Subject: New servo gearhead, 100:1

We make servo gearheads for builders of indexing tables and small handling machines, and sell them through drive dealers. We need a coaxial gearhead of 100:1, supplied without a motor. We expect to sell 400 a year.

The motor runs at 3,000 rpm, either way, and moves for about a quarter of each cycle. The output must give 94 N m rated and 228 N m at starts and stops. A belt pulls sideways with 1,268 N, 37 mm in front of the mounting face, and the shaft may be pushed towards the motor with 870 N. Sometimes the load drives the motor. Output position must be within 2 arc minutes, lost motion included.

The machine has a 110 H7 recess, 3 mm deep, and four M8 bolts on a 135 mm circle at the corners of a square. Pulleys are 55 mm long and bored for a 32 k6 shaft. Their keyway takes a 10 mm key standing 6 mm above the shaft, and an M12 screw in the shaft's end holds them.

Motors have a 95 mm spigot 5 mm high, four M8 screws on a 130 mm circle, and a plain 19 k6 shaft 30 to 55 mm long. They weigh up to 8 kg, centred 100 mm behind their flange. Dealers fit them on a bench with hand tools, so the gears must stay closed.

Keep it within 135 mm square, 260 mm long with its shaft, and 8 kg. It works in any position at 5 to 30 °C, in dust and splashes (IP64), for 20,000 hours without regreasing.

Our shop turns, mills, grinds, cuts gears, welds and bends sheet. Suppliers nearby cast, forge, mould, heat-treat and plate, and stock bearings, seals and fasteners.

# The design

## What 228 N m and two arc minutes ask for

At 3,000 rpm the output turns at 30 rpm, so 94 N m is 295 W. I allow 1.4 N m at the input for rated load, which is 440 W and an efficiency of 67%. At that efficiency a start or stop needs 228 / (100 × 0.67) = 3.4 N m from the motor.

The first choice is the gearing. A two-stage planetary set of 10:1 and 10:1 has its last stage inside a ring of about 90 mm pitch diameter, with a 10 mm sun and 40 mm planets on a 25 mm radius. With 0.03 mm of play in each mesh, the carrier moves 0.06 / 50 rad, or 4 arc minutes. That is twice the whole allowance, unless every gear is selected.

A strain wave set does it in one stage. An oval cam pushes the rim of a thin toothed cup into a fixed ring at two opposite places. With 200 teeth on the cup and 202 in the ring, the cup falls back two teeth a turn, which gives 100:1. Both flanks bear at the lobes, so there is almost no play to add up.

## A cup that bends 100 times a second

The teeth are module 0.4, and the cam lifts the rim by 0.44 mm. The cup has an 80 mm bore, and its rim is 0.7 mm thick under the middle of the teeth. Bending it oval gives 210,000 × (3 × 0.44 / 40.35²) × 0.35 = 60 MPa, alternating twice a turn.

Torque passes through a 0.45 mm wall: 228,000 / (2π × 40.2² × 0.45) = 50 MPa in shear. It then crosses a 0.5 mm diaphragm, worst where the boss's fillet ends at 27.5 mm radius, with 96 MPa in shear. Steel 42CrMo4 at 40 HRC yields in shear at about 0.58 × 1,100 = 640 MPa, so it holds the torque. Its fatigue is not shown: the notch at the tooth roots and the bending of the diaphragm have still to be added. The blank is bought at that hardness and finished hard, because such a thin wall would distort if it were hardened afterwards.

The rim flexes as a cone, further at its open end than at the diaphragm. Parallel teeth would bear at one end only. The cup's teeth are therefore hobbed with a taper, from a profile shift of 3.18 at the inner end to 2.65 at the rim. The ring's teeth stay straight and can be broached through ductile iron.

The fit is a matter of microns, so cams are graded in steps of 0.005 mm and each is matched to a gauged cup and ring.

## Letting the cam find its own centre

A cam fixed to the motor's shaft would copy every error of that motor and its pilots. At this diameter the flanks lean by 24°, so an offset of 0.03 mm moves them by 0.03 × tan 24° = 0.013 mm, and they are within 0.007 mm of contact along the face. The cam therefore floats 0.2 mm every way round the hub and is driven through a bronze Oldham ring. The ring's dogs have 0.03 mm of play, which comes to about 5 arc seconds at the output.

The cam's thrust, estimated at up to 260 N, reverses when the load drives. A lip holds the flexible bearing on one side and a retainer on the other.

## Holding the shaft against the belt

The belt pulls 73.5 mm from the middle of the output bearing: 1,268 × 0.0735 = 93 N m. Two deep-groove bearings in the same 41 mm would stand about 25 mm apart. With 0.015 mm of clearance in each, the shaft could tilt by 0.04 mm at the teeth, 72.5 mm away. That would spoil the mesh.

A double-row angular contact bearing, 45 × 85 × 41, has no clearance once a KM9 locknut clamps its split inner race. Its lines of contact meet the axis 64.5 mm apart, so the front row carries about 634 + 93,200 / 64.5 = 2,080 N.

Aluminium grows away from the bearing as it warms. From 20 to 90 °C the difference is 85 × 11.5 × 10⁻⁶ × 70 = 0.07 mm, so each seat is bored 0.08 to 0.09 mm smaller than its own measured bearing.

The pulley fixes the shaft at 32 mm. Taking only the 27 mm left beside the keyway, 228 N m gives 59 MPa. Tripled for the keyway's notch that is 177 MPa, and the belt bends the same section by only 1,268 × 28.5 / 1,932 = 19 MPa. Quenched and tempered 42CrMo4 endures about 270 MPa in alternating shear, so the shaft holds.

## Any motor, without opening the gears

A square adapter takes the motor, and the input hub grips its shaft. The motor's shaft also centres the hub. A single 6005 bearing in a slip seat, with 0.1 mm of end float, only sets its depth. Two tight bearings would fight those of the motor.

A key at the motor's end is ruled out by the plain shaft, so the hub's end is slit and a collar closes it. Its M5 screw at 8 N m pulls about 8 kN. Even as a simple pinch with friction of 0.1, that holds 0.1 × 8,000 × 0.019 = 15 N m, against 3.4 needed. The hub's bore ends 56.5 mm from the motor's face. A 55 mm shaft clears it, and a 30 mm one still fills the 19 mm grip.

The dealer reaches the screw through a plugged M10 hole in the adapter. The motor's 8 kg puts about 10 N m on the adapter's four M5 screws, or 110 N on each, which their preload of about 6 kN holds.

## Metal for 400 a year

Housing, rear ring and adapter are 6061-T6, turned from bar or milled from plate, and anodised. Castings would save chips, but the seats, seal bores and joint faces would be machined anyway. In the housing and the rear ring, seats that must agree are cut in one chucking.

The toothed ring is clamped between housing and rear ring, with a 0.1 mm gap at the seam so that the screws press on it. Twelve M5 screws at about 8 kN hold 12 × 8,000 × 0.15 × 0.05 = 720 N m by friction. Eight M8 screws at about 24 kN hold the cup to the shaft with 518 N m. One loose dowel in each joint only clocks the parts.

## Grease in, splashes out

O-rings lie inside the screw circle on both faces of the toothed ring, and another seals the neck. The output lip is nitrile. The input lip runs at π × 0.025 × 50 = 3.9 m/s and gets much hotter, so it is FKM on a hardened track. Sealed bearings keep the gear's grease from both lips, so each is packed at assembly. The motor's face is bedded on sealant. There are no cables, since feedback and brake belong to the motor.

## Order of assembly

1. The bearing and locknut go on the shaft in the open, where a hook on a torque wrench reaches the nut.
2. That group slides into the housing bored for it, warmed to 130 °C. A retaining ring and the seal follow.
3. The cup, clamp plate and toothed ring are fitted, and the teeth greased.
4. The wave generator is built into the rear ring. The toothed ring is 20 mm wide, so it pilots the rear ring before the oval meets the cup.
5. The screws are tightened once the mesh runs evenly. The adapter, plugs, sign and key come last.

A worn gear set is replaced as a matched three.

## Check against the brief

- **Ratio and volume:** met, at 100:1 by processes suited to 400 a year.
- **Torque, 94 and 228 N m:** the cup's wall, the shaft and the bolted joints hold by the sums above. The teeth and the key are to be tested, and so is endurance, as the cup is not shot-peened. The cup's fatigue sum must be finished before release.
- **Belt and axial load:** to be tested. The belt alone is estimated to shift the cup at the teeth by 0.009 mm cold and 0.014 mm at 70 °C. That moves the flanks by up to 0.014 × tan 24° = 0.006 mm, and they are already 0.002 mm tight over the balls, so they may wear. A hotter housing leaves less preload, and the axial push comes on top. The shift must therefore be worked out at 82 °C with both loads before release, and either the teeth eased to suit, which adds lost motion, or a stiffer bearing chosen.
- **Speed, duty and driving by the load:** to be tested, as is a cold start at 5 °C. The loss is 145 W while moving and 36 W on average. About 0.07 m² of surface at 10 W/m²K rises by 52 K, to some 82 °C in a 30 °C hall. Bare metal that hot burns at a touch, so a hot-surface sign is screwed to the adapter's side, and the manual must tell machine builders to guard the gearhead wherever hands can reach.
- **Two arc minutes:** to be tested without load, and missed under load. At 94 N m the 32 mm end of the shaft twists by 94,000 × 28.5 / (80,000 × 102,900) = 0.0003 rad, or 1.1 arc minutes. Its 45 mm part adds 94,000 × 50 / (80,000 × 402,600) = 0.00015 rad, or 0.5. Its 40 mm and 52 mm parts, each 15 mm long, add 94,000 × 15 / 80,000 × (1 / 251,300 + 1 / 717,800) = 0.00009 rad, or 0.3. The cup's wall, with 21 MPa in shear over 23 mm, adds 21 / 80,000 × 23 / 40.2 = 0.00015 rad, or 0.5 again, and the diaphragm 94,000 / (4π × 80,000 × 0.5) × (1 / 27.5² − 1 / 40²) = 0.00013 rad, or 0.4. Summed before rounding, that makes 2.9 arc minutes before the teeth give at all. Must the two arc minutes hold while 94 N m acts? If so, each machine must have an encoder on the pulley, from which its servo drive corrects the twist, since a 32 mm bore allows no thicker shaft. How the encoder mounts there, and which drives can read it beside the motor's own, has still to be worked out. The model that follows has no such encoder yet.
- **Size:** met, at 120 mm across and 235 mm long, against 135 and 260.
- **Mass:** to be weighed. Estimates run from 6.5 to 7.0 kg, against 8.
- **IP64, any position and 20,000 hours:** to be tested.
- **Machine, pulley and motor fits, and bench fitting:** met. The 110 h7 pilot is 2.5 mm high for a 3 mm recess, and the bolt circles are 135 and 130 mm. The 32 k6 end is 53 mm long, so its M12 screw clamps a 55 mm pulley, and the 10 mm key stands 6 mm proud. The motor's 5 mm spigot enters a 95 mm recess 6 mm deep. The hub is clamped to the motor's shaft and has 0.1 mm of end float, so the motor's bearings may carry part of the cam's thrust. That is to be checked for each motor.

Two further trade-offs remain. With seats bored to a common size, the output bearing could have 0.04 mm of play at 90 °C at the loosest tolerance. That would spoil the mesh, so each seat is matched to its own bearing and masked from the anodising, at the cost of a gauging step. Matched gear sets also mean that a cup, ring or cam cannot be swapped alone.

We will not release the gearhead until the cup's fatigue and its shift under load are settled and you have answered the question on arc minutes, nor, if they must hold under load, before the manual calls for the encoder on the pulley.

design.py (build123d, millimetres) builds the pieces and their assembly, and ends with product, the parts list, where each made piece names the folder of its shop programs. Its other words: bodies: what moves as one, the first standing still; joins: how the copies of a body hold; joints: a tree, each at 0 in the pose drawn; flexible: thin and springy; couples: gears, screws, belts and cables; order: each copy with the way it comes from, and how far; show: about six seconds of the product at work; stands: false if it is held, hung or bolted down; mounted: what a wall, door or bench holds; bends: pressed aside as the other moves; yearly: how many are made in a year; spec: the ratings, loads, sizes and flows of such a product. Part 1 of 2:

FILE: design.py
"""Strain wave servo gearhead, frame 4, 100:1, metric output face.

The motor turns an oval cam. Through a flexible ball bearing the cam pushes the toothed rim of a steel cup into a fixed
ring at two opposite places. The ring has two teeth more, so the cup and the output shaft fall back two teeth a turn.
The cam floats on an Oldham coupling, and so centres itself in the mesh.
Pieces are built along their own Z, which points at the motor. Stations (..._AT) are measured from the mounting face.
"""

import math

from build123d import *


# Fits, on the diameter. A pilot's hole has its tolerance above its size.
PRESS = 0.02
JOURNAL_GRIP = 0.01  # ground to k5
SEAT_GRIP = 0.08  # to 0.09, under each output bearing as measured, in bare aluminium; still tight at 90 C; a third of it closes the race, as its preload allows for
SLIP = 0.02  # pilots, and the input bearing's seat
DOWEL_PLAY = 0.3  # a pilot centres each gear member; its one dowel only clocks it
END_FLOAT = 0.1  # along the axis, of the cam and of the input bearing
RUNNING_GAP = 0.03  # between the two halves of a bearing
PLATING = 0.01  # nickel, both sides together

# Edges
EDGE = 0.4
LEAD_IN = 0.8
MOUTH = 0.3  # of holes and small pieces

# Metric screws: pitch, clearance hole; ISO 4762 head diameter, key
PITCH = {3: 0.5, 4: 0.7, 5: 0.8, 8: 1.25, 10: 1.5, 12: 1.75}
CLEARANCE = {3: 3.4, 5: 5.5, 8: 9}
HEAD = {3: 5.5, 5: 8.5, 8: 13}
HEX_KEY = {3: 2.5, 5: 4, 8: 6}
PLUG_KEY = {4: 2, 10: 5}  # ISO 4026
COUNTERBORE_D, COUNTERBORE_DEPTH = 9.5, 5.5  # for M5

# Bought parts
OUT_BEARING_ID, OUT_BEARING_OD, OUT_BEARING_W = 45, 85, 41  # double-row angular contact, preloaded when its split inner race is clamped
IN_BEARING_ID, IN_BEARING_OD, IN_BEARING_W = 25, 47, 12  # 6005-2RS C3
WAVE_BEARING_ID, WAVE_BEARING_OD, WAVE_BEARING_W = 60, 80, 13
OUT_BEARING = dict(bore=OUT_BEARING_ID, outside=OUT_BEARING_OD, width=OUT_BEARING_W, ball=11.9, balls=14, rows=(11, 30), corner=2)
IN_BEARING = dict(bore=IN_BEARING_ID, outside=IN_BEARING_OD, width=IN_BEARING_W, ball=6.35, balls=10, rows=(6,), corner=0.6)
WAVE_BALLS, WAVE_BALL_D, WAVE_RACE_T, WAVE_CAGE_T, WAVE_CAGE_INSET = 23, 7, 2, 2.5, 1
WAVE_CORNER = 0.6  # with the cup's chamfer it leads the lobes into the round rim
WAVE_PITCH_D = (WAVE_BEARING_ID + WAVE_BEARING_OD) / 2
NUT_M, NUT_PITCH, NUT_D, NUT_FACE_D, NUT_W = OUT_BEARING_ID, 1.5, 65, 56, 10  # DIN 981 KM9
NUT_SLOTS, NUT_SLOT_W, NUT_SLOT_DEPTH = 4, 6, 2.5
SEAL_ID, SEAL_OD, SEAL_W = 40, 72, 7  # DIN 3760
IN_SEAL_ID, IN_SEAL_OD = IN_BEARING_ID, 52  # DIN 3760, as wide
O_RING_ID, O_RING_CORD = 88, 1.5
O_GROOVE_W, O_GROOVE_DEPTH = 2, 1.1
NECK_SEAL_ID, NECK_SEAL_CORD = 72, 2
IN_SHIM_ID, SHIM_T, SHIM_PLAY = 37, 0.5, 0.15  # DIN 988; its thickness is chosen to leave the end float
# Retaining rings by seat diameter: thickness, groove diameter, groove width, back, lug height
BORE_RINGS = {85: (3, 88.5, 3.15, 7.2, 8.6), 47: (1.75, 49.5, 1.85, 4.4, 6.4)}  # DIN 472
SHAFT_RINGS = {25: (1.2, 23.9, 1.3, 3, 4.4)}  # DIN 471

# Gear set: cams are graded, each is matched to a gauged cup and ring, and the three stay together
MODULE, PRESSURE_ANGLE = 0.4, 20
FLEX_TEETH = 200
RING_TEETH = FLEX_TEETH + 2
RATIO = FLEX_TEETH / (RING_TEETH - FLEX_TEETH)
DEFLECTION = 1.1 * MODULE  # of the rim over the balls, at each lobe of the cam
FLEX_SHIFT = 3  # over the balls
RING_SHIFT = FLEX_SHIFT + DEFLECTION / MODULE - 1  # at the lobes both flanks bear, 0.002 tight over the balls
# The cup flexes as a cone, so its teeth taper the other way: they bear along their face, eased by 0.007 at its ends
INNER_TAPER, OUTER_TAPER = 0.025, 0.05  # shift lost in each mm towards the open end, before and behind the balls
FLEX_TIP_D = 82.7
RING_TIP_D = 82.75  # the ring slides over the round cup; over the balls the teeth mesh 0.41 deep at the lobes
RING_ROOT_D = 84

# Housing
BODY_D = 120
SQUARE, CORNER_R, CORNERS, CORNER_ANGLE = 113, 6, 4, 45
PILOT_D, PILOT_H = 110, 2.5  # output face: pilot 110 h7 and four M8 bolts
MOUNT_PCD, MOUNT_HOLE_D = 135, CLEARANCE[8]
FLANGE_T = 23.5
BARREL_D = SQUARE
BOLT_GROOVE_D, BOLT_GROOVE_END = 25, 75.5
GREASE_AT, GREASE_M, GREASE_PLUG_L = 62.5, 4, 5
BAND_AT = 88
SEAM_AT, SEAM_GAP = 103.5, 0.1  # the gap lets the screws clamp the spline
HOUSING_END = SEAM_AT - SEAM_GAP
SEAL_AT = -2
WEB_BORE, RELIEF_D, RELIEF_DEPTH = 68, 74, 1  # the locknut passes
OUT_BEARING_AT = 16
OUT_BEARING_END = OUT_BEARING_AT + OUT_BEARING_W
CAVITY_D, CAVITY_AT, CAVITY_RAMP = 86, 66, 2

# Circular spline and its screws
SPLINE_D, SPLINE_W, SPLINE_AT = 110, 20, 99.5  # so wide that it pilots the rear ring before the oval meets the cup
SPLINE_END = SPLINE_AT + SPLINE_W
SPLINE_PCD, SPLINE_SCREWS, SPLINE_M, SPLINE_SCREW_L, SPLINE_THREAD = 100, 12, 5, 40, 13
SPLINE_SCREW_START = 180 / SPLINE_SCREWS
SPLINE_DOWEL_D, SPLINE_DOWEL_L, SPLINE_DOWEL_DEPTH = 5, 35, 8
SPLINE_DOWEL_XY = (0, SPLINE_PCD / 2)

# Rear ring
RING_END, NECK_D = 134, 76
RING_L = RING_END - SEAM_AT
ADAPTER_AT = 138
RING_RECESS = SPLINE_END - SEAM_AT
RING_WEB_BORE, IN_BEARING_AT, IN_SEAL_AT = 41, 122, 139.5
IN_BEARING_END = IN_BEARING_AT + IN_BEARING_W
NECK_END = IN_SEAL_AT + SEAL_W
NECK_SPIGOT, NECK_L = NECK_END - ADAPTER_AT, NECK_END - SEAM_AT
NECK_GROOVE_D, NECK_GROOVE_AT, NECK_GROOVE_W = 72.9, 141, 2.65
NECK_GROOVE = (NECK_GROOVE_D, NECK_GROOVE_AT - SEAM_AT, NECK_GROOVE_AT + NECK_GROOVE_W - SEAM_AT)

# Motor adapter; the motor's face is bedded on flange sealant
ADAPTER_L = 35.5
MOTOR_PCD, MOTOR_HOLE_D = 130, 6
MOTOR_PILOT_D, MOTOR_PILOT_DEPTH, MOTOR_M, MOTOR_THREAD = 95, 6, 8, 18  # 110 frame servo flange: spigot 95, four M8
MOTOR_SHAFT_D, MOTOR_SHAFT_L = 19, 55  # that frame's shaft, 19 k6; shorter ones fit down to 30
SPARE_PCD, SPARE_HOLES, SPARE_HOLE_D = 92, 8, 3.5  # in the front face; nothing in this gearhead goes into them
SPARE_HOLE_DEPTH = 8
ADAPTER_BORE, ADAPTER_WEB, ADAPTER_CAVITY_D = 54, 5, 76  # the bore passes over the collar
ADAPTER_FLOOR = NECK_SPIGOT + ADAPTER_WEB
ADAPTER_PCD, ADAPTER_SCREWS, ADAPTER_M, ADAPTER_SCREW_L, ADAPTER_THREAD = 64, 4, 5, 16, 13
ACCESS_M, ACCESS_PLUG_L, ACCESS_THREAD = 10, 10, 12
SIGN_W, SIGN_H, SIGN_T, SIGN_R = 28, 46, 0.5, 3  # hot-surface sign on the adapter's side; so thin that its screws stay within BODY_D
SIGN_M, SIGN_SCREW_L, SIGN_THREAD, SIGN_SCREWS_Y = 3, 6, 7, (-19, 19)

# Output shaft and key
SHAFT_D, SHAFT_TIP, SHOULDER_AT = 32, -61.5, -8.5  # 32 k6 once plated
SHOULDER_END = SHOULDER_AT + (SEAL_ID - SHAFT_D) / 2
NUT_AT = OUT_BEARING_AT - NUT_W
THREAD_AT, THREAD_RAMP = 6.5, 2.5
THREAD_RELIEF = (NUT_M - 2.3, OUT_BEARING_AT - NUT_PITCH, OUT_BEARING_AT + NUT_PITCH)  # diameter, start, end
SHAFT_RELIEF = (OUT_BEARING_ID - 0.4, OUT_BEARING_END - 2, OUT_BEARING_END)  # for the grinding wheel
END_M, END_THREAD, END_CENTRE_D = 12, 28, 15  # threaded centre hole
CENTRE_D, CENTRE_MOUTH, CENTRE_DEPTH = 3, 6, 6
CENTRE_CONE = 0.5 / math.tan(math.radians(30))  # depth of a centre hole's cone for each mm across
KEY_L, KEY_AT, KEY_PROUD, KEY_END_R = 44, -59, 6, 3  # a tall key, twice as proud as a standard one
KEY_W, KEYWAY_DEPTH = 10, 5  # as DIN 6885 has them for a 32 shaft; the key is 10 h9 once plated
KEYWAY_W = KEY_W - 0.03  # P9
KEY_H = KEYWAY_DEPTH + KEY_PROUD
KEY_END_PLAY = 0.1

# Flexspline and clamp plate
CUP_AT, CUP_L, CUP_WALL, CUP_R = 72, 44, 0.45, 2
CUP_BORE = WAVE_BEARING_OD
CUP_D = CUP_BORE + 2 * CUP_WALL
DIAPHRAGM_T = 0.5
TOOTH_W, TOOTH_RAMP = 14, 2
RIM_EDGE = 0.2
BOSS_D, BOSS_T, BOSS_BORE, BOSS_R = 52, 3.2, 20, 1.5
SPIGOT_L = 7  # it centres the cup and the clamp plate
BOSS_PCD, BOSS_SCREWS, BOSS_M, BOSS_SCREW_L, BOSS_THREAD = 36, 8, 8, 20, 14
BOSS_SCREW_START, BOSS_HOLE_D = 180 / BOSS_SCREWS, 8.4
BOSS_DOWEL_XY, BOSS_DOWEL_D, BOSS_DOWEL_L, BOSS_DOWEL_DEPTH = (0, 22), 4, 16, 8
PLATE_D, PLATE_T, PLATE_R = BOSS_D, 5, 1
PLATE_AT = CUP_AT + BOSS_T
PLATE_SINK_D = 9.2  # clears the fillet under an M8 head, da of ISO 4762

# Wave generator
WAVE_INSET = 0.5  # of the bearing inside the cup's rim
WAVE_AT = CUP_AT + CUP_L - WAVE_INSET - WAVE_BEARING_W
BALLS_Z = CUP_L - WAVE_INSET - WAVE_BEARING_W / 2  # in the cup
CAM_LIP_D, CAM_LIP_T = 63, 3.5
CAM_AT, CAM_W = WAVE_AT - CAM_LIP_T, WAVE_BEARING_W + CAM_LIP_T
CAM_D = WAVE_BEARING_ID + PRESS  # mean diameter
CAM_BORE, CAM_FLOAT = 30, 0.2  # it floats so far off the hub's axis, every way
CAM_HOLES, CAM_HOLE_D, CAM_HOLE_PCD = 8, 7, 45
CAM_HOLE_START = 180 / CAM_HOLES
RETAINER_AT, RETAINER_T, RETAINER_BOSS_D = CAM_AT + CAM_W + END_FLOAT, 2.5, 30
RETAINER_L = IN_BEARING_AT - RETAINER_AT

# Oldham coupling: a ring with two dogs in the hub's notches and, across them, two in the cam's slot
OLDHAM_D, OLDHAM_BORE, OLDHAM_T = 48, 37, 3
OLDHAM_AT = CAM_AT - OLDHAM_T
SLOT_W, SLOT_DEPTH, NOTCH_R = 6, 2.5, 2.5
DOG_W, DOG_H = SLOT_W - 0.03, 2.2

# Input hub and clamp collar
HUB_FLANGE_T, HUB_FLANGE_R, HUB_END = 5, 0.8, 166.5
HUB_AT = OLDHAM_AT - HUB_FLANGE_T
HUB_L = HUB_END - HUB_AT
HUB_SHOULDER_D, HUB_SEAT = CAM_BORE - 2 * CAM_FLOAT, RETAINER_AT - HUB_AT
HUB_RELIEF_W = 1.1  # for the grinding wheel
HUB_RELIEF = (IN_BEARING_ID - 0.4, HUB_SEAT, HUB_SEAT + HUB_RELIEF_W)
TRACK_D, TRACK_END = IN_SEAL_ID - 0.04, NECK_END - 0.5 - HUB_AT  # the seal's track; the bearing slides over it on to its seat
HUB_RAMP, HUB_GUIDE_D = 1.5, 24.2  # lead-in for the seal's lip
HUB_BORE = MOTOR_SHAFT_D + 0.03  # F7
HUB_BORE_DEPTH = MOTOR_SHAFT_L + 1.5 - (ADAPTER_AT + ADAPTER_L - HUB_END)
COLLET_D = 23
SLIT_W, SLIT_L = 1.5, 19
RECESS_D, RECESS_RAMP = 19.6, 1  # beyond the slit the bore stands clear of the motor's shaft
COLLAR_D, COLLAR_W = 48, 14
COLLAR_AT = HUB_END - COLLAR_W
COLLAR_M, COLLAR_SCREW_L, COLLAR_OFFSET, COLLAR_SEAT = 5, 20, 17, 9
COLLAR_PIN_D, COLLAR_PIN_L = 3, 14  # flush outside; its tip stands in the collet's slit, 0.5 clear of the motor's shaft
BALANCE_D, BALANCE_R, BALANCE_ANGLES = 6.5, 18, (153, 237)  # two holes weigh against the slit and the screw's seat
ACCESS_Z = COLLAR_AT + COLLAR_W / 2 - ADAPTER_AT

AXIS_HEIGHT = BODY_D / 2
UP = (Align.CENTER, Align.CENTER, Align.MIN)
DOWN = (Align.CENTER, Align.CENTER, Align.MAX)


def half_section(*corners):
    """The section of a turned piece, from corners given as (diameter, z)."""
    with BuildSketch(Plane.XZ) as section:
        Polygon(*[(d / 2, z) for d, z in corners], align=None)
    return section.sketch


def rims(piece, *places):
    """The round edges about the axis at the places given as (diameter, z)."""
    rounds = [e for e in piece.edges().filter_by(GeomType.CIRCLE) if math.hypot(e.arc_center.X, e.arc_center.Y) < 1e-6]
    return [e for e in rounds for d, z in places if abs(2 * e.radius - d) < 1e-4 and abs(e.arc_center.Z - z) < 1e-4]


def tap_drill(m):
    return round(m - PITCH[m], 1)


def drilled_depth(m, thread):
    return thread + 3 * PITCH[m]


def tapped_hole(m, thread):
    """A blind thread and its deeper tap drill, down from the current locations."""
    Cylinder(m / 2, thread, align=DOWN, mode=Mode.SUBTRACT)
    Cylinder(tap_drill(m) / 2, drilled_depth(m, thread), align=DOWN, mode=Mode.SUBTRACT)
    Cone(m / 2, m / 2 + MOUTH, MOUTH, align=DOWN, mode=Mode.SUBTRACT)


def chamfered_hole(d, depth):
    """A hole with a lead-in, down from the current locations."""
    Cylinder(d / 2, depth, align=DOWN, mode=Mode.SUBTRACT)
    Cone(d / 2, d / 2 + MOUTH, MOUTH, align=DOWN, mode=Mode.SUBTRACT)


def front_face(z, at=(0, 0)):
    """Holes from this plane run towards the motor."""
    return Plane((*at, z), x_dir=(1, 0, 0), z_dir=(0, 0, -1))


def ring_groove(sizes, ring_at):
    """Diameter, start and end of the groove for a retaining ring whose front face is at ring_at; it bears on the rear flank."""
    thickness, d, width = sizes[:3]
    return d, ring_at + thickness - width, ring_at + thickness


REAR_RING_AT = IN_BEARING_END + SHIM_T + END_FLOAT
HOUSING_GROOVE = ring_groove(BORE_RINGS[OUT_BEARING_OD], OUT_BEARING_END)
REAR_GROOVE = ring_groove(BORE_RINGS[IN_BEARING_OD], REAR_RING_AT - SEAM_AT)
HUB_GROOVE = ring_groove(SHAFT_RINGS[IN_BEARING_ID], IN_BEARING_END - HUB_AT)


def groove_section(groove, seat):
    d, start, end = groove
    inside = seat + (seat - d) / 2
    return half_section((inside, start), (d, start), (d, end), (inside, end))


def o_groove_section(face, way):
    floor, outside = face + way * O_GROOVE_DEPTH, O_RING_ID + 2 * O_GROOVE_W
    return half_section((O_RING_ID, face), (outside, face), (outside, floor), (O_RING_ID, floor))


def involute_outline(teeth, shift, inner_d, outer_d, chords=1):
    """Corners of an involute wheel between two diameters, a tooth on +X. One chord follows so short a flank within 0.01."""
    angle = math.radians(PRESSURE_ANGLE)
    base_d = MODULE * teeth * math.cos(angle)

    def half_tooth(d):
        local = math.acos(base_d / d)
        return (math.pi / 2 + 2 * shift * math.tan(angle)) / teeth + math.tan(angle) - angle - math.tan(local) + local

    flank = [inner_d + (outer_d - inner_d) * k / chords for k in range(chords + 1)]
    tooth = [(d, -half_tooth(d)) for d in flank] + [(d, half_tooth(d)) for d in reversed(flank)]
    return [(d / 2 * math.cos(a + k * math.tau / teeth), d / 2 * math.sin(a + k * math.tau / teeth)) for k in range(teeth) for d, a in tooth]


def flex_shift(z):
    """The profile shift of the cup's teeth at a place along it."""
    return FLEX_SHIFT - (z - BALLS_Z) * (INNER_TAPER if z < BALLS_Z else OUTER_TAPER)


def flex_teeth_section(z):
    """The cup's teeth as hobbed, before their tips are ground."""
    pitch_d = MODULE * (FLEX_TEETH + 2 * flex_shift(z))
    with BuildSketch(Plane.XY.offset(z)) as section:
        Polygon(*involute_outline(FLEX_TEETH, flex_shift(z), pitch_d - 2.5 * MODULE, pitch_d + 2 * MODULE), align=None)
    return section.sketch


def oval(mean_d):
    """Half axes of the cam's curve, or of one that runs beside it; the lobes lie on X."""
    return mean_d / 2 + DEFLECTION, mean_d / 2 - DEFLECTION


def oval_ring(inner_d, outer_d):
    with BuildSketch() as ring:
        Ellipse(*oval(outer_d))
        Ellipse(*oval(inner_d), mode=Mode.SUBTRACT)
    return ring.sketch


# Made pieces


def make_housing():
    seat = OUT_BEARING_OD - SEAT_GRIP
    pilot = PILOT_D - SLIP
    seal_end, relief_at = SEAL_AT + SEAL_W, OUT_BEARING_AT - RELIEF_DEPTH
    with BuildPart() as housing:
        with BuildSketch():
            RectangleRounded(SQUARE, SQUARE, CORNER_R)
        extrude(amount=FLANGE_T)
        chamfer(housing.edges().group_by(Axis.Z)[0] + housing.edges().group_by(Axis.Z)[-1], EDGE)
        revolve(half_section((0, -PILOT_H), (pilot, -PILOT_H), (pilot, FLANGE_T), (BARREL_D, FLANGE_T), (BARREL_D, BAND_AT),
                             (BODY_D, BAND_AT), (BODY_D, HOUSING_END), (0, HOUSING_END)))
        # Seal bore, bearing seat, room for the cup and seat of the spline
        revolve(half_section((0, -PILOT_H), (SEAL_OD, -PILOT_H), (SEAL_OD, seal_end), (WEB_BORE, seal_end), (WEB_BORE, relief_at),
                             (RELIEF_D, relief_at), (RELIEF_D, OUT_BEARING_AT), (seat, OUT_BEARING_AT), (seat, CAVITY_AT),
                             (CAVITY_D, CAVITY_AT + CAVITY_RAMP), (CAVITY_D, SPLINE_AT), (SPLINE_D, SPLINE_AT),
                             (SPLINE_D, HOUSING_END), (0, HOUSING_END)), mode=Mode.SUBTRACT)
        chamfer(rims(housing, (pilot, -PILOT_H), (BODY_D, BAND_AT), (BODY_D, HOUSING_END), (SPLINE_D, HOUSING_END)), EDGE)
        chamfer(rims(housing, (SEAL_OD, -PILOT_H)), LEAD_IN)
        revolve(groove_section(HOUSING_GROOVE, seat), mode=Mode.SUBTRACT)
        revolve(o_groove_section(SPLINE_AT, -1), mode=Mode.SUBTRACT)
        # Mounting holes, and the grooves that clear their bolts
        with Locations(front_face(0)), PolarLocations(MOUNT_PCD / 2, CORNERS, CORNER_ANGLE):
            chamfered_hole(MOUNT_HOLE_D, FLANGE_T)
        with Locations((0, 0, FLANGE_T)), PolarLocations(MOUNT_PCD / 2, CORNERS, CORNER_ANGLE):
            chamfered_hole(MOUNT_HOLE_D, FLANGE_T)
            Cylinder(BOLT_GROOVE_D / 2, BOLT_GROOVE_END - FLANGE_T, align=UP, mode=Mode.SUBTRACT)
        with Locations((0, 0, SPLINE_AT)):
            with PolarLocations(SPLINE_PCD / 2, SPLINE_SCREWS, SPLINE_SCREW_START):
                tapped_hole(SPLINE_M, SPLINE_THREAD)
            with Locations(SPLINE_DOWEL_XY):
                chamfered_hole(SPLINE_DOWEL_D - PRESS, SPLINE_DOWEL_DEPTH)
        # Grease port
        with Locations(Plane((-BARREL_D / 2, 0, GREASE_AT), z_dir=(-1, 0, 0))):
            Cylinder(GREASE_M / 2, 2 * GREASE_PLUG_L, align=DOWN, mode=Mode.SUBTRACT)
            Hole(tap_drill(GREASE_M) / 2, BARREL_D / 2)
    return housing.part


def make_rear_ring():
    seat, neck = IN_BEARING_OD + SLIP, NECK_D - SLIP  # the bearing only sets the hub's depth; the motor's shaft centres it
    shoulder, seal_stop = IN_BEARING_AT - SEAM_AT, IN_SEAL_AT - SEAM_AT
    with BuildPart() as ring:
        revolve(half_section((SPLINE_D, 0), (BODY_D, 0), (BODY_D, RING_L), (neck, RING_L), (neck, NECK_L), (IN_SEAL_OD, NECK_L),
                             (IN_SEAL_OD, seal_stop), (seat, seal_stop), (seat, shoulder), (RING_WEB_BORE, shoulder),
                             (RING_WEB_BORE, RING_RECESS), (SPLINE_D, RING_RECESS)))
        chamfer(rims(ring, (BODY_D, 0), (BODY_D, RING_L), (seat, seal_stop)), EDGE)
        chamfer(rims(ring, (SPLINE_D, 0), (neck, NECK_L), (IN_SEAL_OD, NECK_L)), LEAD_IN)
        revolve(groove_section(REAR_GROOVE, seat), mode=Mode.SUBTRACT)
        revolve(groove_section(NECK_GROOVE, neck), mode=Mode.SUBTRACT)
        revolve(o_groove_section(RING_RECESS, 1), mode=Mode.SUBTRACT)
        # Holes for the spline's screws and dowel, and threads for the adapter
        with Locations((0, 0, RING_L)), PolarLocations(SPLINE_PCD / 2, SPLINE_SCREWS, SPLINE_SCREW_START):
            CounterBoreHole(CLEARANCE[SPLINE_M] / 2, COUNTERBORE_D / 2, COUNTERBORE_DEPTH)
        with Locations(front_face(RING_RECESS, SPLINE_DOWEL_XY)):
            chamfered_hole(SPLINE_DOWEL_D + DOWEL_PLAY, SPLINE_DOWEL_DEPTH)
        with Locations((0, 0, NECK_L)), PolarLocations(ADAPTER_PCD / 2, ADAPTER_SCREWS, CORNER_ANGLE):
            tapped_hole(ADAPTER_M, ADAPTER_THREAD)
    return ring.part


def make_motor_adapter():
    pilot_floor = ADAPTER_L - MOTOR_PILOT_DEPTH
    with BuildPart() as adapter:
        with BuildSketch():
            RectangleRounded(SQUARE, SQUARE, CORNER_R)
        extrude(amount=ADAPTER_L)
        chamfer(adapter.edges().group_by(Axis.Z)[0] + adapter.edges().group_by(Axis.Z)[-1], EDGE)
        # Seat for the neck, room for the collar and the motor's pilot
        revolve(half_section((0, 0), (NECK_D, 0), (NECK_D, NECK_SPIGOT), (ADAPTER_BORE, NECK_SPIGOT), (ADAPTER_BORE, ADAPTER_FLOOR),
                             (ADAPTER_CAVITY_D, ADAPTER_FLOOR), (ADAPTER_CAVITY_D, pilot_floor), (MOTOR_PILOT_D, pilot_floor),
                             (MOTOR_PILOT_D, ADAPTER_L), (0, ADAPTER_L)), mode=Mode.SUBTRACT)
        chamfer(rims(adapter, (NECK_D, 0)), LEAD_IN)
        chamfer(rims(adapter, (MOTOR_PILOT_D, ADAPTER_L)), EDGE)
        with Locations((0, 0, ADAPTER_L)), PolarLocations(MOTOR_PCD / 2, CORNERS, CORNER_ANGLE):
            Hole(MOTOR_HOLE_D / 2)
            tapped_hole(MOTOR_M, MOTOR_THREAD)
        with PolarLocations(SPARE_PCD / 2, SPARE_HOLES):
            Hole(SPARE_HOLE_D / 2, SPARE_HOLE_DEPTH)
        with Locations((0, 0, ADAPTER_FLOOR)), PolarLocations(ADAPTER_PCD / 2, ADAPTER_SCREWS, CORNER_ANGLE):
            Hole(CLEARANCE[ADAPTER_M] / 2, ADAPTER_WEB)
        # The key reaches the collar's screw from above
        with Locations(Plane((COLLAR_OFFSET, SQUARE / 2, ACCESS_Z), z_dir=(0, 1, 0))):
            tapped_hole(ACCESS_M, ACCESS_THREAD)
            Hole(tap_drill(ACCESS_M) / 2, SQUARE / 2)
        # Threads for the hot-surface sign
        with Locations(*[Plane((-SQUARE / 2, y, ADAPTER_L / 2), z_dir=(-1, 0, 0)) for y in SIGN_SCREWS_Y]):
            tapped_hole(SIGN_M, SIGN_THREAD)
    return adapter.part


def centre_hole(d, mouth, face, way):
    """The 60 degree cone at the mouth of a centre hole."""
    depth = (mouth - d) * CENTRE_CONE
    return half_section((0, face), (mouth, face), (d, face + way * depth), (0, face + way * depth))


def make_output_shaft():
    seat, spigot, end = OUT_BEARING_ID + JOURNAL_GRIP, BOSS_BORE - SLIP, CUP_AT + SPIGOT_L
    with BuildPart() as shaft:
        revolve(half_section((0, SHAFT_TIP), (SHAFT_D, SHAFT_TIP), (SHAFT_D, SHOULDER_AT), (SEAL_ID, SHOULDER_END),
                             (SEAL_ID, THREAD_AT - THREAD_RAMP), (NUT_M, THREAD_AT), (NUT_M, OUT_BEARING_AT), (seat, OUT_BEARING_AT),
                             (seat, OUT_BEARING_END), (BOSS_D, OUT_BEARING_END), (BOSS_D, CUP_AT),
                             (spigot, CUP_AT), (spigot, end), (0, end)))
        chamfer(rims(shaft, (SHAFT_D, SHAFT_TIP), (BOSS_D, OUT_BEARING_END), (spigot, end)), EDGE)
        fillet(rims(shaft, (BOSS_D, CUP_AT)), EDGE)
        revolve(groove_section(SHAFT_RELIEF, seat), mode=Mode.SUBTRACT)
        revolve(groove_section(THREAD_RELIEF, seat), mode=Mode.SUBTRACT)
        with BuildSketch(Plane.XZ.offset(KEYWAY_DEPTH - SHAFT_D / 2)), Locations((0, KEY_AT + KEY_L / 2)):
            RectangleRounded(KEYWAY_W, KEY_L, KEY_END_R)
        extrude(amount=-KEYWAY_DEPTH, mode=Mode.SUBTRACT)
        # Centre holes, and the threads and dowel hole for the cup
        with Locations(front_face(SHAFT_TIP)):
            tapped_hole(END_M, END_THREAD)
        revolve(centre_hole(END_M, END_CENTRE_D, SHAFT_TIP, 1), mode=Mode.SUBTRACT)
        with Locations((0, 0, end)):
            Hole(CENTRE_D / 2, CENTRE_DEPTH)
        revolve(centre_hole(CENTRE_D, CENTRE_MOUTH, end, -1), mode=Mode.SUBTRACT)
        with Locations((0, 0, CUP_AT)):
            with PolarLocations(BOSS_PCD / 2, BOSS_SCREWS, BOSS_SCREW_START):
                tapped_hole(BOSS_M, BOSS_THREAD)
            with Locations(BOSS_DOWEL_XY):
                chamfered_hole(BOSS_DOWEL_D - PRESS, BOSS_DOWEL_DEPTH)
    return shaft.part


def make_output_key():
    with BuildPart() as key:
        with BuildSketch():
            RectangleRounded(KEY_L - KEY_END_PLAY, KEY_W - PLATING, KEY_END_R)
        extrude(amount=KEY_H)
        chamfer(key.edges().group_by(Axis.Z)[0] + key.edges().group_by(Axis.Z)[-1], EDGE)
    return key.part


def boss_holes():
    """The screw and dowel holes that the cup's boss and the clamp plate share."""
    with PolarLocations(BOSS_PCD / 2, BOSS_SCREWS, BOSS_SCREW_START):
        Hole(BOSS_HOLE_D / 2)
    with Locations(front_face(0, BOSS_DOWEL_XY)):
        chamfered_hole(BOSS_DOWEL_D + DOWEL_PLAY, PLATE_T)


def make_flexspline():
    # The wave generator springs the rim oval by DEFLECTION; it is drawn round, as it is cut
    back, teeth_at = BOSS_T - DIAPHRAGM_T, CUP_L - TOOTH_W
    with BuildPart() as cup:
        revolve(half_section((BOSS_BORE, 0), (BOSS_D, 0), (BOSS_D, back), (CUP_D, back), (CUP_D, teeth_at - TOOTH_RAMP),
                             (FLEX_TIP_D, teeth_at), (FLEX_TIP_D, CUP_L), (CUP_BORE, CUP_L), (CUP_BORE, BOSS_T), (BOSS_BORE, BOSS_T)))
        fillet(rims(cup, (CUP_D, back)), CUP_R + CUP_WALL)
        fillet(rims(cup, (CUP_BORE, BOSS_T)), CUP_R)
        fillet(rims(cup, (BOSS_D, back)), BOSS_R)
        chamfer(rims(cup, (CUP_BORE, CUP_L), (FLEX_TIP_D, CUP_L)), RIM_EDGE)
        chamfer(rims(cup, (BOSS_BORE, 0)), EDGE)
        boss_holes()
        loft([flex_teeth_section(z) for z in (-1, BALLS_Z, CUP_L + 1)], ruled=True, mode=Mode.INTERSECT)
    return cup.part


def make_clamp_plate():
    with BuildPart() as plate:
        Cylinder(PLATE_D / 2, PLATE_T, align=UP)
        Hole(BOSS_BORE / 2)
        fillet(rims(plate, (PLATE_D, 0)), PLATE_R)  # the diaphragm flexes over this edge
        chamfer(rims(plate, (PLATE_D, PLATE_T), (BOSS_BORE, 0)), EDGE)
        boss_holes()
        with Locations((0, 0, PLATE_T)), PolarLocations(BOSS_PCD / 2, BOSS_SCREWS, BOSS_SCREW_START):
            CounterSinkHole(BOSS_HOLE_D / 2, PLATE_SINK_D / 2, counter_sink_angle=90)
    return plate.part


def ring_tooth_spaces(chords=1):
    """The circular spline's bore: spaces that the cup's teeth fill at the cam's lobes."""
    return involute_outline(RING_TEETH, RING_SHIFT, RING_TIP_D - MODULE / 2, RING_ROOT_D, chords)


def make_circular_spline():
    outside = SPLINE_D - SLIP
    with BuildPart() as spline:
        revolve(half_section((RING_TIP_D, 0), (outside, 0), (outside, SPLINE_W), (RING_TIP_D, SPLINE_W)))
        chamfer(rims(spline, (outside, 0), (outside, SPLINE_W)), LEAD_IN)
        chamfer(rims(spline, (RING_TIP_D, 0), (RING_TIP_D, SPLINE_W)), EDGE)
        with PolarLocations(SPLINE_PCD / 2, SPLINE_SCREWS, SPLINE_SCREW_START):
            Hole(CLEARANCE[SPLINE_M] / 2)
        with Locations(front_face(0, SPLINE_DOWEL_XY)):
            chamfered_hole(SPLINE_DOWEL_D + DOWEL_PLAY, SPLINE_W)
        with BuildSketch():
            Polygon(*ring_tooth_spaces(), align=None)
        extrude(amount=SPLINE_W, mode=Mode.SUBTRACT)
    return spline.part


def make_cam():
    with BuildPart() as cam:
        with BuildSketch():
            Ellipse(*oval(CAM_D))
        extrude(amount=CAM_W)
        chamfer(cam.edges().group_by(Axis.Z)[-1], EDGE)
        Cylinder(CAM_LIP_D / 2, CAM_LIP_T, align=UP)  # takes the bearing's thrust when the motor drives
        Hole(CAM_BORE / 2)
        chamfer(rims(cam, (CAM_BORE, 0), (CAM_BORE, CAM_W)), EDGE)
        with PolarLocations(CAM_HOLE_PCD / 2, CAM_HOLES, CAM_HOLE_START):
            Hole(CAM_HOLE_D / 2)
        Box(SLOT_W, 2 * CAM_LIP_D, SLOT_DEPTH, align=UP, mode=Mode.SUBTRACT)
    return cam.part


def make_oldham_ring():
    with BuildPart() as ring:
        for face, way, turn in ((0, -1, 0), (OLDHAM_T, 1, 90)):
            with BuildSketch(Plane.XY.offset(face)):
                Rectangle(2 * OLDHAM_D, DOG_W, rotation=turn)
                Circle(OLDHAM_D / 2, mode=Mode.INTERSECT)
            extrude(amount=way * DOG_H)
        Cylinder(OLDHAM_D / 2, OLDHAM_T, align=UP)
        Hole(OLDHAM_BORE / 2)
        flanks = ring.edges().filter_by(GeomType.LINE).group_by(Axis.Z)
        chamfer(flanks[0] + flanks[-1], MOUTH)
    return ring.part


def make_cam_retainer():
    """Lies between the hub's shoulder and the input bearing. It leaves the cam free, and takes its thrust when the load drives."""
    bore = IN_BEARING_ID + JOURNAL_GRIP + SLIP
    with BuildPart() as retainer:
        revolve(half_section((bore, 0), (CAM_LIP_D, 0), (CAM_LIP_D, RETAINER_T), (RETAINER_BOSS_D, RETAINER_T),
                             (RETAINER_BOSS_D, RETAINER_L), (bore, RETAINER_L)))
        chamfer(rims(retainer, (CAM_LIP_D, 0), (CAM_LIP_D, RETAINER_T), (RETAINER_BOSS_D, RETAINER_L), (bore, 0), (bore, RETAINER_L)), MOUTH)
    return retainer.part


def make_input_hub():
    seat, collet, collet_at = IN_BEARING_ID + JOURNAL_GRIP, COLLET_D - SLIP, HUB_L - COLLAR_W
    seat_end, slit_at, floor = HUB_GROOVE[1], HUB_L - SLIT_L, HUB_L - HUB_BORE_DEPTH
    with BuildPart() as hub:
        revolve(half_section((0, 0), (OLDHAM_D, 0), (OLDHAM_D, HUB_FLANGE_T), (HUB_SHOULDER_D, HUB_FLANGE_T), (HUB_SHOULDER_D, HUB_SEAT),
                             (seat, HUB_SEAT), (seat, seat_end), (TRACK_D, seat_end), (TRACK_D, TRACK_END), (HUB_GUIDE_D, TRACK_END + HUB_RAMP),
                             (HUB_GUIDE_D, collet_at), (collet, collet_at), (collet, HUB_L), (HUB_BORE, HUB_L), (HUB_BORE, slit_at),
                             (RECESS_D, slit_at - RECESS_RAMP), (RECESS_D, floor), (0, floor)))
        chamfer(rims(hub, (OLDHAM_D, 0), (OLDHAM_D, HUB_FLANGE_T), (HUB_SHOULDER_D, HUB_SEAT), (collet, HUB_L), (HUB_BORE, HUB_L)), EDGE)
        fillet(rims(hub, (HUB_SHOULDER_D, HUB_FLANGE_T)), HUB_FLANGE_R)
        revolve(groove_section(HUB_RELIEF, seat), mode=Mode.SUBTRACT)
        revolve(groove_section(HUB_GROOVE, seat), mode=Mode.SUBTRACT)
        Hole(CENTRE_D / 2, CENTRE_DEPTH)
        revolve(centre_hole(CENTRE_D, CENTRE_MOUTH, 0, 1), mode=Mode.SUBTRACT)
        # Notches for the Oldham ring's dogs
        with BuildSketch(), PolarLocations(CAM_BORE / 2, 2):
            RectangleRounded(OLDHAM_D / 2, SLOT_W, NOTCH_R, align=(Align.MIN, Align.CENTER))
        extrude(amount=HUB_FLANGE_T + HUB_FLANGE_R, mode=Mode.SUBTRACT)
        # The slit, and in it the hole for the collar's pin
        with Locations((0, 0, HUB_L)):
            Box(COLLAR_D, SLIT_W, SLIT_L, align=DOWN, mode=Mode.SUBTRACT)
        with Locations(Plane((-COLLET_D / 2, 0, HUB_L - COLLAR_W / 2), z_dir=(-1, 0, 0))):
            Hole((COLLAR_PIN_D + DOWEL_PLAY) / 2, COLLET_D / 2)
    return hub.part


def make_clamp_collar():
    with BuildPart() as collar:
        revolve(half_section((COLLET_D, 0), (COLLAR_D, 0), (COLLAR_D, COLLAR_W), (COLLET_D, COLLAR_W)))
        chamfer(collar.edges().filter_by(GeomType.CIRCLE), EDGE)
        Box(COLLAR_D, SLIT_W, COLLAR_W, align=(Align.MIN, Align.CENTER, Align.MIN), mode=Mode.SUBTRACT)
        with Locations(Plane((COLLAR_OFFSET, 0, COLLAR_W / 2), z_dir=(0, 1, 0))):
            Hole(COLLAR_M / 2)
            Cylinder(CLEARANCE[COLLAR_M] / 2, COLLAR_D / 2, align=UP, mode=Mode.SUBTRACT)
        # The seat for the screw's head runs out to the rim, between two cheeks that carry the load
        with BuildSketch(Plane.XZ.offset(-COLLAR_SEAT)), Locations((COLLAR_OFFSET + COLLAR_D / 2, COLLAR_W / 2)):
            SlotCenterToCenter(COLLAR_D, COUNTERBORE_D)
        extrude(amount=-COLLAR_D / 2, mode=Mode.SUBTRACT)
        with Locations(Plane((-COLLAR_D / 2, 0, COLLAR_W / 2), z_dir=(-1, 0, 0))):
            chamfered_hole(COLLAR_PIN_D - PRESS, COLLAR_D / 2)
        for angle in BALANCE_ANGLES:
            with PolarLocations(BALANCE_R, 1, angle):
                Hole(BALANCE_D / 2)
    return collar.part


# Bought pieces


def make_bearing_inner(bore, outside, width, ball, balls, rows, corner):
    # The balls are drawn as one with the inner race, and a split race as one ring
    pitch_d = (bore + outside) / 2
    land = pitch_d - 0.6 * ball
    with BuildPart() as inner:
        revolve(half_section((bore, 0), (land, 0), (land, width), (bore, width)))
        chamfer(rims(inner, (bore, 0), (bore, width)), corner)
        with Locations(*[(0, 0, z) for z in rows]), PolarLocations(pitch_d / 2, balls):
            Sphere(ball / 2, rotation=(0, 90, 0))
    return inner.part


def make_bearing_outer(bore, outside, width, ball, balls, rows, corner):
    """Outer race with its two seals."""
    pitch_d, inset, seal = (bore + outside) / 2, 0.3, 1
    lip, land = pitch_d - 0.6 * ball + 2 * RUNNING_GAP, pitch_d + 0.6 * ball
    with BuildPart() as outer:
        revolve(half_section((outside, 0), (outside, width), (land, width), (land, width - inset), (lip, width - inset),
                             (lip, width - inset - seal), (land, width - inset - seal), (land, inset + seal), (lip, inset + seal),
                             (lip, inset), (land, inset), (land, 0)))
        chamfer(rims(outer, (outside, 0), (outside, width)), corner)
        with Locations(*[(0, 0, z) for z in rows]):
            Torus(pitch_d / 2, ball / 2 + RUNNING_GAP, mode=Mode.SUBTRACT)
    return outer.part


def wave_ball_places():
    turns = [k * math.tau / WAVE_BALLS for k in range(WAVE_BALLS)]
    major, minor = oval(WAVE_PITCH_D)
    return [(major * math.cos(t), minor * math.sin(t), WAVE_BEARING_W / 2) for t in turns]


def make_wave_bearing_inner():
    # Inner race, balls and cage are drawn as one, oval as they sit on the cam
    with BuildPart() as inner:
        extrude(oval_ring(WAVE_BEARING_ID, WAVE_BEARING_ID + 2 * WAVE_RACE_T), WAVE_BEARING_W)
        extrude(Pos(Z=WAVE_CAGE_INSET) * oval_ring(WAVE_PITCH_D - WAVE_CAGE_T, WAVE_PITCH_D + WAVE_CAGE_T), WAVE_BEARING_W / 2)
        with Locations(*wave_ball_places()):
            Sphere(WAVE_BALL_D / 2)
    return inner.part


def make_wave_bearing_outer():
    with BuildPart() as outer:
        extrude(oval_ring(WAVE_BEARING_OD - 2 * WAVE_RACE_T, WAVE_BEARING_OD), WAVE_BEARING_W)
        chamfer(outer.edges().filter_by(GeomType.ELLIPSE).sort_by(SortBy.LENGTH)[-2:], WAVE_CORNER)
        with Locations(*wave_ball_places()):
            Sphere(WAVE_BALL_D / 2 + RUNNING_GAP, mode=Mode.SUBTRACT)
    return outer.part


def make_locknut():
    bevel = (NUT_D - NUT_FACE_D) / 2 * math.tan(math.radians(30))
    with BuildPart() as nut:
        revolve(half_section((NUT_M, 0), (NUT_D, 0), (NUT_D, NUT_W - bevel), (NUT_FACE_D, NUT_W), (NUT_M, NUT_W)))
        with PolarLocations(NUT_D / 2, NUT_SLOTS):
            Box(2 * NUT_SLOT_DEPTH, NUT_SLOT_W, NUT_W, align=UP, mode=Mode.SUBTRACT)
    return nut.part


def make_lip_seal(shaft, bore):
    # Drawn free, its lip and its rubber case standing into what they grip, and without its garter spring
    case, lip = 1.5, 0.3
    outside, lip_d = bore + 0.2, shaft - lip
    with BuildPart() as seal:
        revolve(half_section((shaft + 1, 0), (outside - 1, 0), (outside, 0.5), (outside, SEAL_W - 1), (outside - 1, SEAL_W),
                             (outside - 2 * case, SEAL_W), (outside - 2 * case, case), (shaft + 4, case), (shaft + 4, 3.5),
                             (shaft + 6, 4), (shaft + 6, 6), (shaft + 2, 6), (lip_d, 5), (shaft + 1, 3)))
    return seal.part


def make_o_ring(bore, cord):
    with BuildPart() as ring:
        Torus((bore + cord) / 2, cord / 2)
    return ring.part


def make_shaft_ring(seat):
    """DIN 471, as it sits in its groove."""
    thickness, groove, _, back, lug = SHAFT_RINGS[seat]
    gap, r = lug / 2, groove / 2
    with BuildPart() as ring:
        with BuildSketch():
            with Locations((0, -back / 4)):
                Circle(r + back * 3 / 4)
            with Locations((0, r + lug / 4)):
                RectangleRounded(gap + 2 * lug, 1.5 * lug, lug / 3)
            Circle(r, mode=Mode.SUBTRACT)
            Rectangle(gap, groove, align=(Align.CENTER, Align.MIN), mode=Mode.SUBTRACT)
            with Locations((0, r + lug / 2)), GridLocations(gap + lug, 0, 2, 1):
                Circle(lug / 5, mode=Mode.SUBTRACT)
        extrude(amount=thickness)
    return ring.part


def make_bore_ring(seat):
    """DIN 472, as it sits in its groove."""
    thickness, groove, _, back, lug = BORE_RINGS[seat]
    gap, r = 1.5 * lug, groove / 2
    with BuildPart() as ring:
        with BuildSketch():
            Circle(r)
            with Locations((0, back / 4)):
                Circle(r - back * 3 / 4, mode=Mode.SUBTRACT)
            with Locations((0, r - lug / 2)):
                RectangleRounded(gap + 2 * lug, 1.4 * lug, lug / 3)
            Circle(r, mode=Mode.INTERSECT)
            Rectangle(gap, groove, align=(Align.CENTER, Align.MIN), mode=Mode.SUBTRACT)
            with Locations((0, r - 0.85 * lug)), GridLocations(gap + lug, 0, 2, 1):
                Circle(lug / 6, mode=Mode.SUBTRACT)
        extrude(amount=thickness)
    return ring.part


def make_shim(bore, seat):
    with BuildPart() as shim:
        Cylinder((seat - SHIM_PLAY) / 2, SHIM_T, align=UP)
        Hole(bore / 2)
    return shim.part


def hex_socket(key):
    with BuildSketch() as socket:
        RegularPolygon(key / 2, 6, major_radius=False)
    return socket.sketch


def make_cap_screw(m, length):
    with BuildPart() as screw:
        revolve(half_section((0, -length), (m, -length), (m, 0), (HEAD[m], 0), (HEAD[m], m), (0, m)))
        chamfer(rims(screw, (m, -length), (HEAD[m], m)), m / 10)
        extrude(Pos(Z=m) * hex_socket(HEX_KEY[m]), -0.55 * m, mode=Mode.SUBTRACT)
    return screw.part


def make_screw_plug(m, length):
    with BuildPart() as plug:
        Cylinder(m / 2, length, align=DOWN)
        chamfer(plug.edges().filter_by(GeomType.CIRCLE), EDGE)
        extrude(hex_socket(PLUG_KEY[m]), -0.4 * length, mode=Mode.SUBTRACT)
    return plug.part


def make_dowel(d, length):
    with BuildPart() as dowel:
        Cylinder(d / 2, length, align=UP)
        chamfer(dowel.edges().filter_by(GeomType.CIRCLE), d / 10)
    return dowel.part


def make_warning_sign():
    """The hot-surface sign; its triangle and waves are printed, and not drawn."""
    with BuildPart() as sign:
        with BuildSketch():
            RectangleRounded(SIGN_W, SIGN_H, SIGN_R)
            with Locations(*[(0, y) for y in SIGN_SCREWS_Y]):
                Circle(CLEARANCE[SIGN_M] / 2, mode=Mode.SUBTRACT)
        extrude(amount=SIGN_T)
    return sign.part


def station(x):
    """A piece's place on the axis: its Z points at the motor, its Y up."""
    return Location(Plane((x, 0, AXIS_HEIGHT), x_dir=(0, 1, 0), z_dir=(1, 0, 0)))


def circle_of(x, pcd, count, start=0):
    return [station(x) * place for place in PolarLocations(pcd / 2, count, start)]


def upright(x, y, height):
    """A place above the axis for a piece whose Z points up."""
    return Pos(x, y, AXIS_HEIGHT + height)

if __name__ == "__main__":
    o_ring = make_o_ring(O_RING_ID, O_RING_CORD)
    boss_screw = make_cap_screw(BOSS_M, BOSS_SCREW_L)
    spline_screw = make_cap_screw(SPLINE_M, SPLINE_SCREW_L)
    adapter_screw = make_cap_screw(ADAPTER_M, ADAPTER_SCREW_L)
    sign_screw = make_cap_screw(SIGN_M, SIGN_SCREW_L)
    assembly = Compound(children=[
        station(0) * make_housing(),  # Housing-1
        station(SEAM_AT) * make_rear_ring(),  # Rear ring-1
        station(ADAPTER_AT) * make_motor_adapter(),  # Motor adapter-1
        station(SPLINE_AT) * make_circular_spline(),  # Circular spline-1
        station(0) * make_output_shaft(),  # Output shaft-1
        upright(KEY_AT + KEY_L / 2, 0, SHAFT_D / 2 - KEYWAY_DEPTH) * make_output_key(),  # Output key-1
        station(CUP_AT) * make_flexspline(),  # Flexspline-1
        station(PLATE_AT) * make_clamp_plate(),  # Clamp plate-1
        station(CAM_AT) * make_cam(),  # Cam-1
        station(OLDHAM_AT) * make_oldham_ring(),  # Oldham ring-1
        station(RETAINER_AT) * make_cam_retainer(),  # Cam retainer-1
        station(HUB_AT) * make_input_hub(),  # Input hub-1
        station(COLLAR_AT) * make_clamp_collar(),  # Clamp collar-1
        station(OUT_BEARING_AT) * make_bearing_inner(**OUT_BEARING),  # Output bearing inner race-1
        station(OUT_BEARING_AT) * make_bearing_outer(**OUT_BEARING),  # Output bearing outer race-1
        station(IN_BEARING_AT) * make_bearing_inner(**IN_BEARING),  # Input bearing inner race-1
        station(IN_BEARING_AT) * make_bearing_outer(**IN_BEARING),  # Input bearing outer race-1
        station(WAVE_AT) * make_wave_bearing_inner(),  # Wave bearing inner race-1
        station(WAVE_AT) * make_wave_bearing_outer(),  # Wave bearing outer race-1
        station(NUT_AT) * make_locknut(),  # Bearing locknut-1
        station(SEAL_AT) * make_lip_seal(SEAL_ID, SEAL_OD),  # Lip seal-1
        station(NECK_END) * Rot(X=180) * make_lip_seal(IN_SEAL_ID, IN_SEAL_OD),  # Input seal-1
        station(NECK_GROOVE_AT + NECK_GROOVE_W / 2) * make_o_ring(NECK_SEAL_ID, NECK_SEAL_CORD),  # Neck seal-1
        station(SPLINE_AT - O_GROOVE_DEPTH / 2) * o_ring,  # Spline seal-1
        station(SPLINE_END + O_GROOVE_DEPTH / 2) * o_ring,  # Spline seal-2
        station(OUT_BEARING_END) * make_bore_ring(OUT_BEARING_OD),  # Housing circlip-1
        station(REAR_RING_AT) * make_bore_ring(IN_BEARING_OD),  # Rear circlip-1
        station(IN_BEARING_END) * Rot(Z=180) * make_shaft_ring(IN_BEARING_ID),  # Hub circlip-1
        station(IN_BEARING_END) * make_shim(IN_SHIM_ID, IN_BEARING_OD),  # Input shim-1
        station(CUP_AT - BOSS_DOWEL_DEPTH) * Pos(*BOSS_DOWEL_XY) * make_dowel(BOSS_DOWEL_D, BOSS_DOWEL_L),  # Boss dowel-1
        station(SPLINE_AT - SPLINE_DOWEL_DEPTH) * Pos(*SPLINE_DOWEL_XY) * make_dowel(SPLINE_DOWEL_D, SPLINE_DOWEL_L),  # Spline dowel-1
        upright(ADAPTER_AT + ACCESS_Z, -COLLAR_D / 2, 0) * Rot(X=-90) * make_dowel(COLLAR_PIN_D, COLLAR_PIN_L),  # Collar pin-1
        upright(ADAPTER_AT + ACCESS_Z, COLLAR_OFFSET, COLLAR_SEAT) * make_cap_screw(COLLAR_M, COLLAR_SCREW_L),  # Collar screw-1
        upright(ADAPTER_AT + ACCESS_Z, COLLAR_OFFSET, SQUARE / 2) * make_screw_plug(ACCESS_M, ACCESS_PLUG_L),  # Access plug-1
        Pos(GREASE_AT, -BARREL_D / 2, AXIS_HEIGHT) * Rot(X=90) * make_screw_plug(GREASE_M, GREASE_PLUG_L),  # Grease plug-1
        Pos(ADAPTER_AT + ADAPTER_L / 2, -SQUARE / 2, AXIS_HEIGHT) * Rot(X=90) * make_warning_sign(),  # Warning sign-1
        *[place * boss_screw for place in circle_of(PLATE_AT + PLATE_T, BOSS_PCD, BOSS_SCREWS, BOSS_SCREW_START)],  # Boss screw
        *[place * spline_screw for place in circle_of(RING_END - COUNTERBORE_DEPTH, SPLINE_PCD, SPLINE_SCREWS, SPLINE_SCREW_START)],  # Spline screw
        *[place * adapter_screw for place in circle_of(ADAPTER_AT + ADAPTER_FLOOR, ADAPTER_PCD, ADAPTER_SCREWS, CORNER_ANGLE)],  # Adapter screw
        *[upright(ADAPTER_AT + ADAPTER_L / 2, -SQUARE / 2 - SIGN_T, y) * Rot(X=90) * sign_screw for y in SIGN_SCREWS_Y],  # Sign screw
    ])


def copies(name, count):
    return [f"{name}-{k + 1}" for k in range(count)]


def locked_screw(m, length):
    return {"bought": f"ISO4762 M{m}x{length} 12.9 with locking patch", "finish": BLACK}


def put(names, way, travel):
    return {"put": [names] if isinstance(names, str) else names, "from": way, "travel": travel}


FRONT, REAR, ABOVE, SIDE = [-1, 0, 0], [1, 0, 0], [0, 0, 1], [0, -1, 0]
OUT_BEARING_NAME = "double-row angular contact ball bearing DAC45850041-2RS, 45 x 85 x 41, 35 degrees, split inner race, preloaded"
IN_BEARING_NAME = "sealed ball bearing 6005-2RS C3, 25 x 47 x 12"
WAVE_BEARING_NAME = "flexible ball bearing 60 x 80 x 13"
BLACK, NICKEL = "blackened steel", "#c9ccd0 nickel"

product = {
    "name": "Strain wave servo gearhead",
    "yearly": 400,
    "pieces": {
        "Housing": {"folder": "housing", "material": "aluminium 6061-T6", "finish": "aluminium"},
        "Rear ring": {"folder": "rear_ring", "material": "aluminium 6061-T6", "finish": "aluminium"},
        "Motor adapter": {"folder": "motor_adapter", "material": "aluminium 6061-T6", "finish": "aluminium"},
        "Circular spline": {"folder": "circular_spline", "material": "ductile iron", "finish": "steel"},
        "Output shaft": {"folder": "output_shaft", "material": "alloy steel 42CrMo4", "finish": NICKEL},
        "Output key": {"folder": "output_key", "material": "steel C45", "finish": NICKEL},
        "Flexspline": {"folder": "flexspline", "material": "alloy steel 42CrMo4", "finish": "steel", "flexible": True},
        "Clamp plate": {"folder": "clamp_plate", "material": "steel C45", "finish": "steel"},
        "Cam": {"folder": "cam", "material": "alloy steel 42CrMo4", "finish": "steel"},
        "Oldham ring": {"folder": "oldham_ring", "material": "phosphor bronze", "finish": "bronze"},
        "Cam retainer": {"folder": "cam_retainer", "material": "alloy steel 42CrMo4", "finish": "steel"},
        "Input hub": {"folder": "input_hub", "material": "alloy steel 42CrMo4", "finish": BLACK},
        "Clamp collar": {"folder": "clamp_collar", "material": "alloy steel 42CrMo4", "finish": BLACK},
        # Each bearing is one unit, and its grams are shared between its two halves
        "Output bearing inner race": {"bought": OUT_BEARING_NAME, "material": "bearing steel 100Cr6", "finish": "steel", "grams": 480},
        "Output bearing outer race": {"bought": OUT_BEARING_NAME, "material": "bearing steel 100Cr6", "finish": "steel", "grams": 420},
        "Input bearing inner race": {"bought": IN_BEARING_NAME, "material": "bearing steel 100Cr6", "finish": "steel", "grams": 35},
        "Input bearing outer race": {"bought": IN_BEARING_NAME, "material": "bearing steel 100Cr6", "finish": "steel", "grams": 45},
        "Wave bearing inner race": {"bought": WAVE_BEARING_NAME, "material": "bearing steel 100Cr6", "finish": "steel", "grams": 75},
        "Wave bearing outer race": {"bought": WAVE_BEARING_NAME, "material": "bearing steel 100Cr6", "finish": "steel", "grams": 45},
        "Bearing locknut": {"bought": "slotted locknut DIN 981 KM9, M45 x 1.5, with thread locker", "material": "steel C45", "finish": "steel", "grams": 120,
                            "threads": [{"male": False, "d": NUT_M, "pitch": NUT_PITCH, "from": [0, 0, 0], "to": [0, 0, NUT_W]}]},  # 120 N m
        "Lip seal": {"bought": "shaft seal DIN 3760 A 40 x 72 x 7 NBR", "material": "rubber NBR", "finish": "black rubber", "grams": 30},
        "Input seal": {"bought": "shaft seal DIN 3760 A 25 x 52 x 7 FKM", "material": "rubber FKM", "finish": "black rubber", "grams": 18},
        "Spline seal": {"bought": f"ORING {O_RING_ID}x{O_RING_CORD}", "material": "rubber NBR", "finish": "black rubber"},
        "Neck seal": {"bought": f"ORING {NECK_SEAL_ID}x{NECK_SEAL_CORD}", "material": "rubber NBR", "finish": "black rubber"},
        "Housing circlip": {"bought": "circlip DIN 472 85 x 3", "material": "spring steel", "finish": BLACK, "flexible": True},
        "Rear circlip": {"bought": "circlip DIN 472 47 x 1.75", "material": "spring steel", "finish": BLACK, "flexible": True},
        "Hub circlip": {"bought": "circlip DIN 471 25 x 1.2", "material": "spring steel", "finish": BLACK, "flexible": True},
        "Input shim": {"bought": "shim ring DIN 988 37 x 47 x 0.5", "material": "spring steel", "finish": "steel"},
        "Access plug": {"bought": f"ISO4026 M{ACCESS_M}x{ACCESS_PLUG_L} with sealing patch", "finish": "zinc steel"},  # set flush
        "Grease plug": {"bought": f"ISO4026 M{GREASE_M}x{GREASE_PLUG_L} with sealing patch", "finish": BLACK},  # set flush
        "Collar screw": {"bought": f"ISO4762 M{COLLAR_M}x{COLLAR_SCREW_L} 12.9", "finish": BLACK},  # 8 N m, with the motor's shaft in the hub
        "Boss screw": locked_screw(BOSS_M, BOSS_SCREW_L),  # 38 N m; the joint's friction holds over twice the start and stop torque
        "Spline screw": locked_screw(SPLINE_M, SPLINE_SCREW_L),  # 8 N m; likewise
        "Adapter screw": locked_screw(ADAPTER_M, ADAPTER_SCREW_L),  # 6 N m
        "Warning sign": {"bought": f"hot-surface sign ISO 7010 W017, printed aluminium, {SIGN_W} x {SIGN_H} x {SIGN_T}", "material": "aluminium 6061-T6",
                         "finish": "#f9a800 aluminium"},
        "Sign screw": locked_screw(SIGN_M, SIGN_SCREW_L),  # 1 N m
        "Boss dowel": {"bought": f"ISO2338 {BOSS_DOWEL_D}x{BOSS_DOWEL_L}"},
        "Spline dowel": {"bought": f"ISO2338 {SPLINE_DOWEL_D}x{SPLINE_DOWEL_L}"},
        "Collar pin": {"bought": f"ISO2338 {COLLAR_PIN_D}x{COLLAR_PIN_L}"},
    },
    "bodies": {
        "housing": ["Housing-1"],
        "output": ["Output shaft-1", "Output key-1", "Output bearing inner race-1", "Bearing locknut-1", "Flexspline-1", "Clamp plate-1",
                   "Boss dowel-1", *copies("Boss screw", BOSS_SCREWS)],
        # The flexible bearing's outer race turns with the cup and only its oval travels with the cam; it is listed here
        # The cam and the Oldham ring slide across the hub by their float, which has no joint of its own
        "input": ["Input hub-1", "Input bearing inner race-1", "Hub circlip-1", "Oldham ring-1", "Cam-1", "Cam retainer-1",
                  "Wave bearing inner race-1", "Wave bearing outer race-1", "Clamp collar-1", "Collar screw-1", "Collar pin-1"],
    },
    "joins": [
        ["Output bearing outer race-1", "Housing-1", "press"],
        ["Output bearing inner race-1", "Output shaft-1", "press"],
        ["Input bearing inner race-1", "Input hub-1", "press"],
        ["Wave bearing inner race-1", "Cam-1", "press"],
        ["Lip seal-1", "Housing-1", "press"],
        ["Input seal-1", "Rear ring-1", "press"],
        ["Output key-1", "Output shaft-1", "press"],
        ["Clamp collar-1", "Input hub-1", "clamp"],  # it shuts the slit hub on the motor's shaft, which is not drawn
        ["Collar pin-1", "Clamp collar-1", "press"],
        ["Boss dowel-1", "Output shaft-1", "press"],
        ["Spline dowel-1", "Housing-1", "press"],
    ],
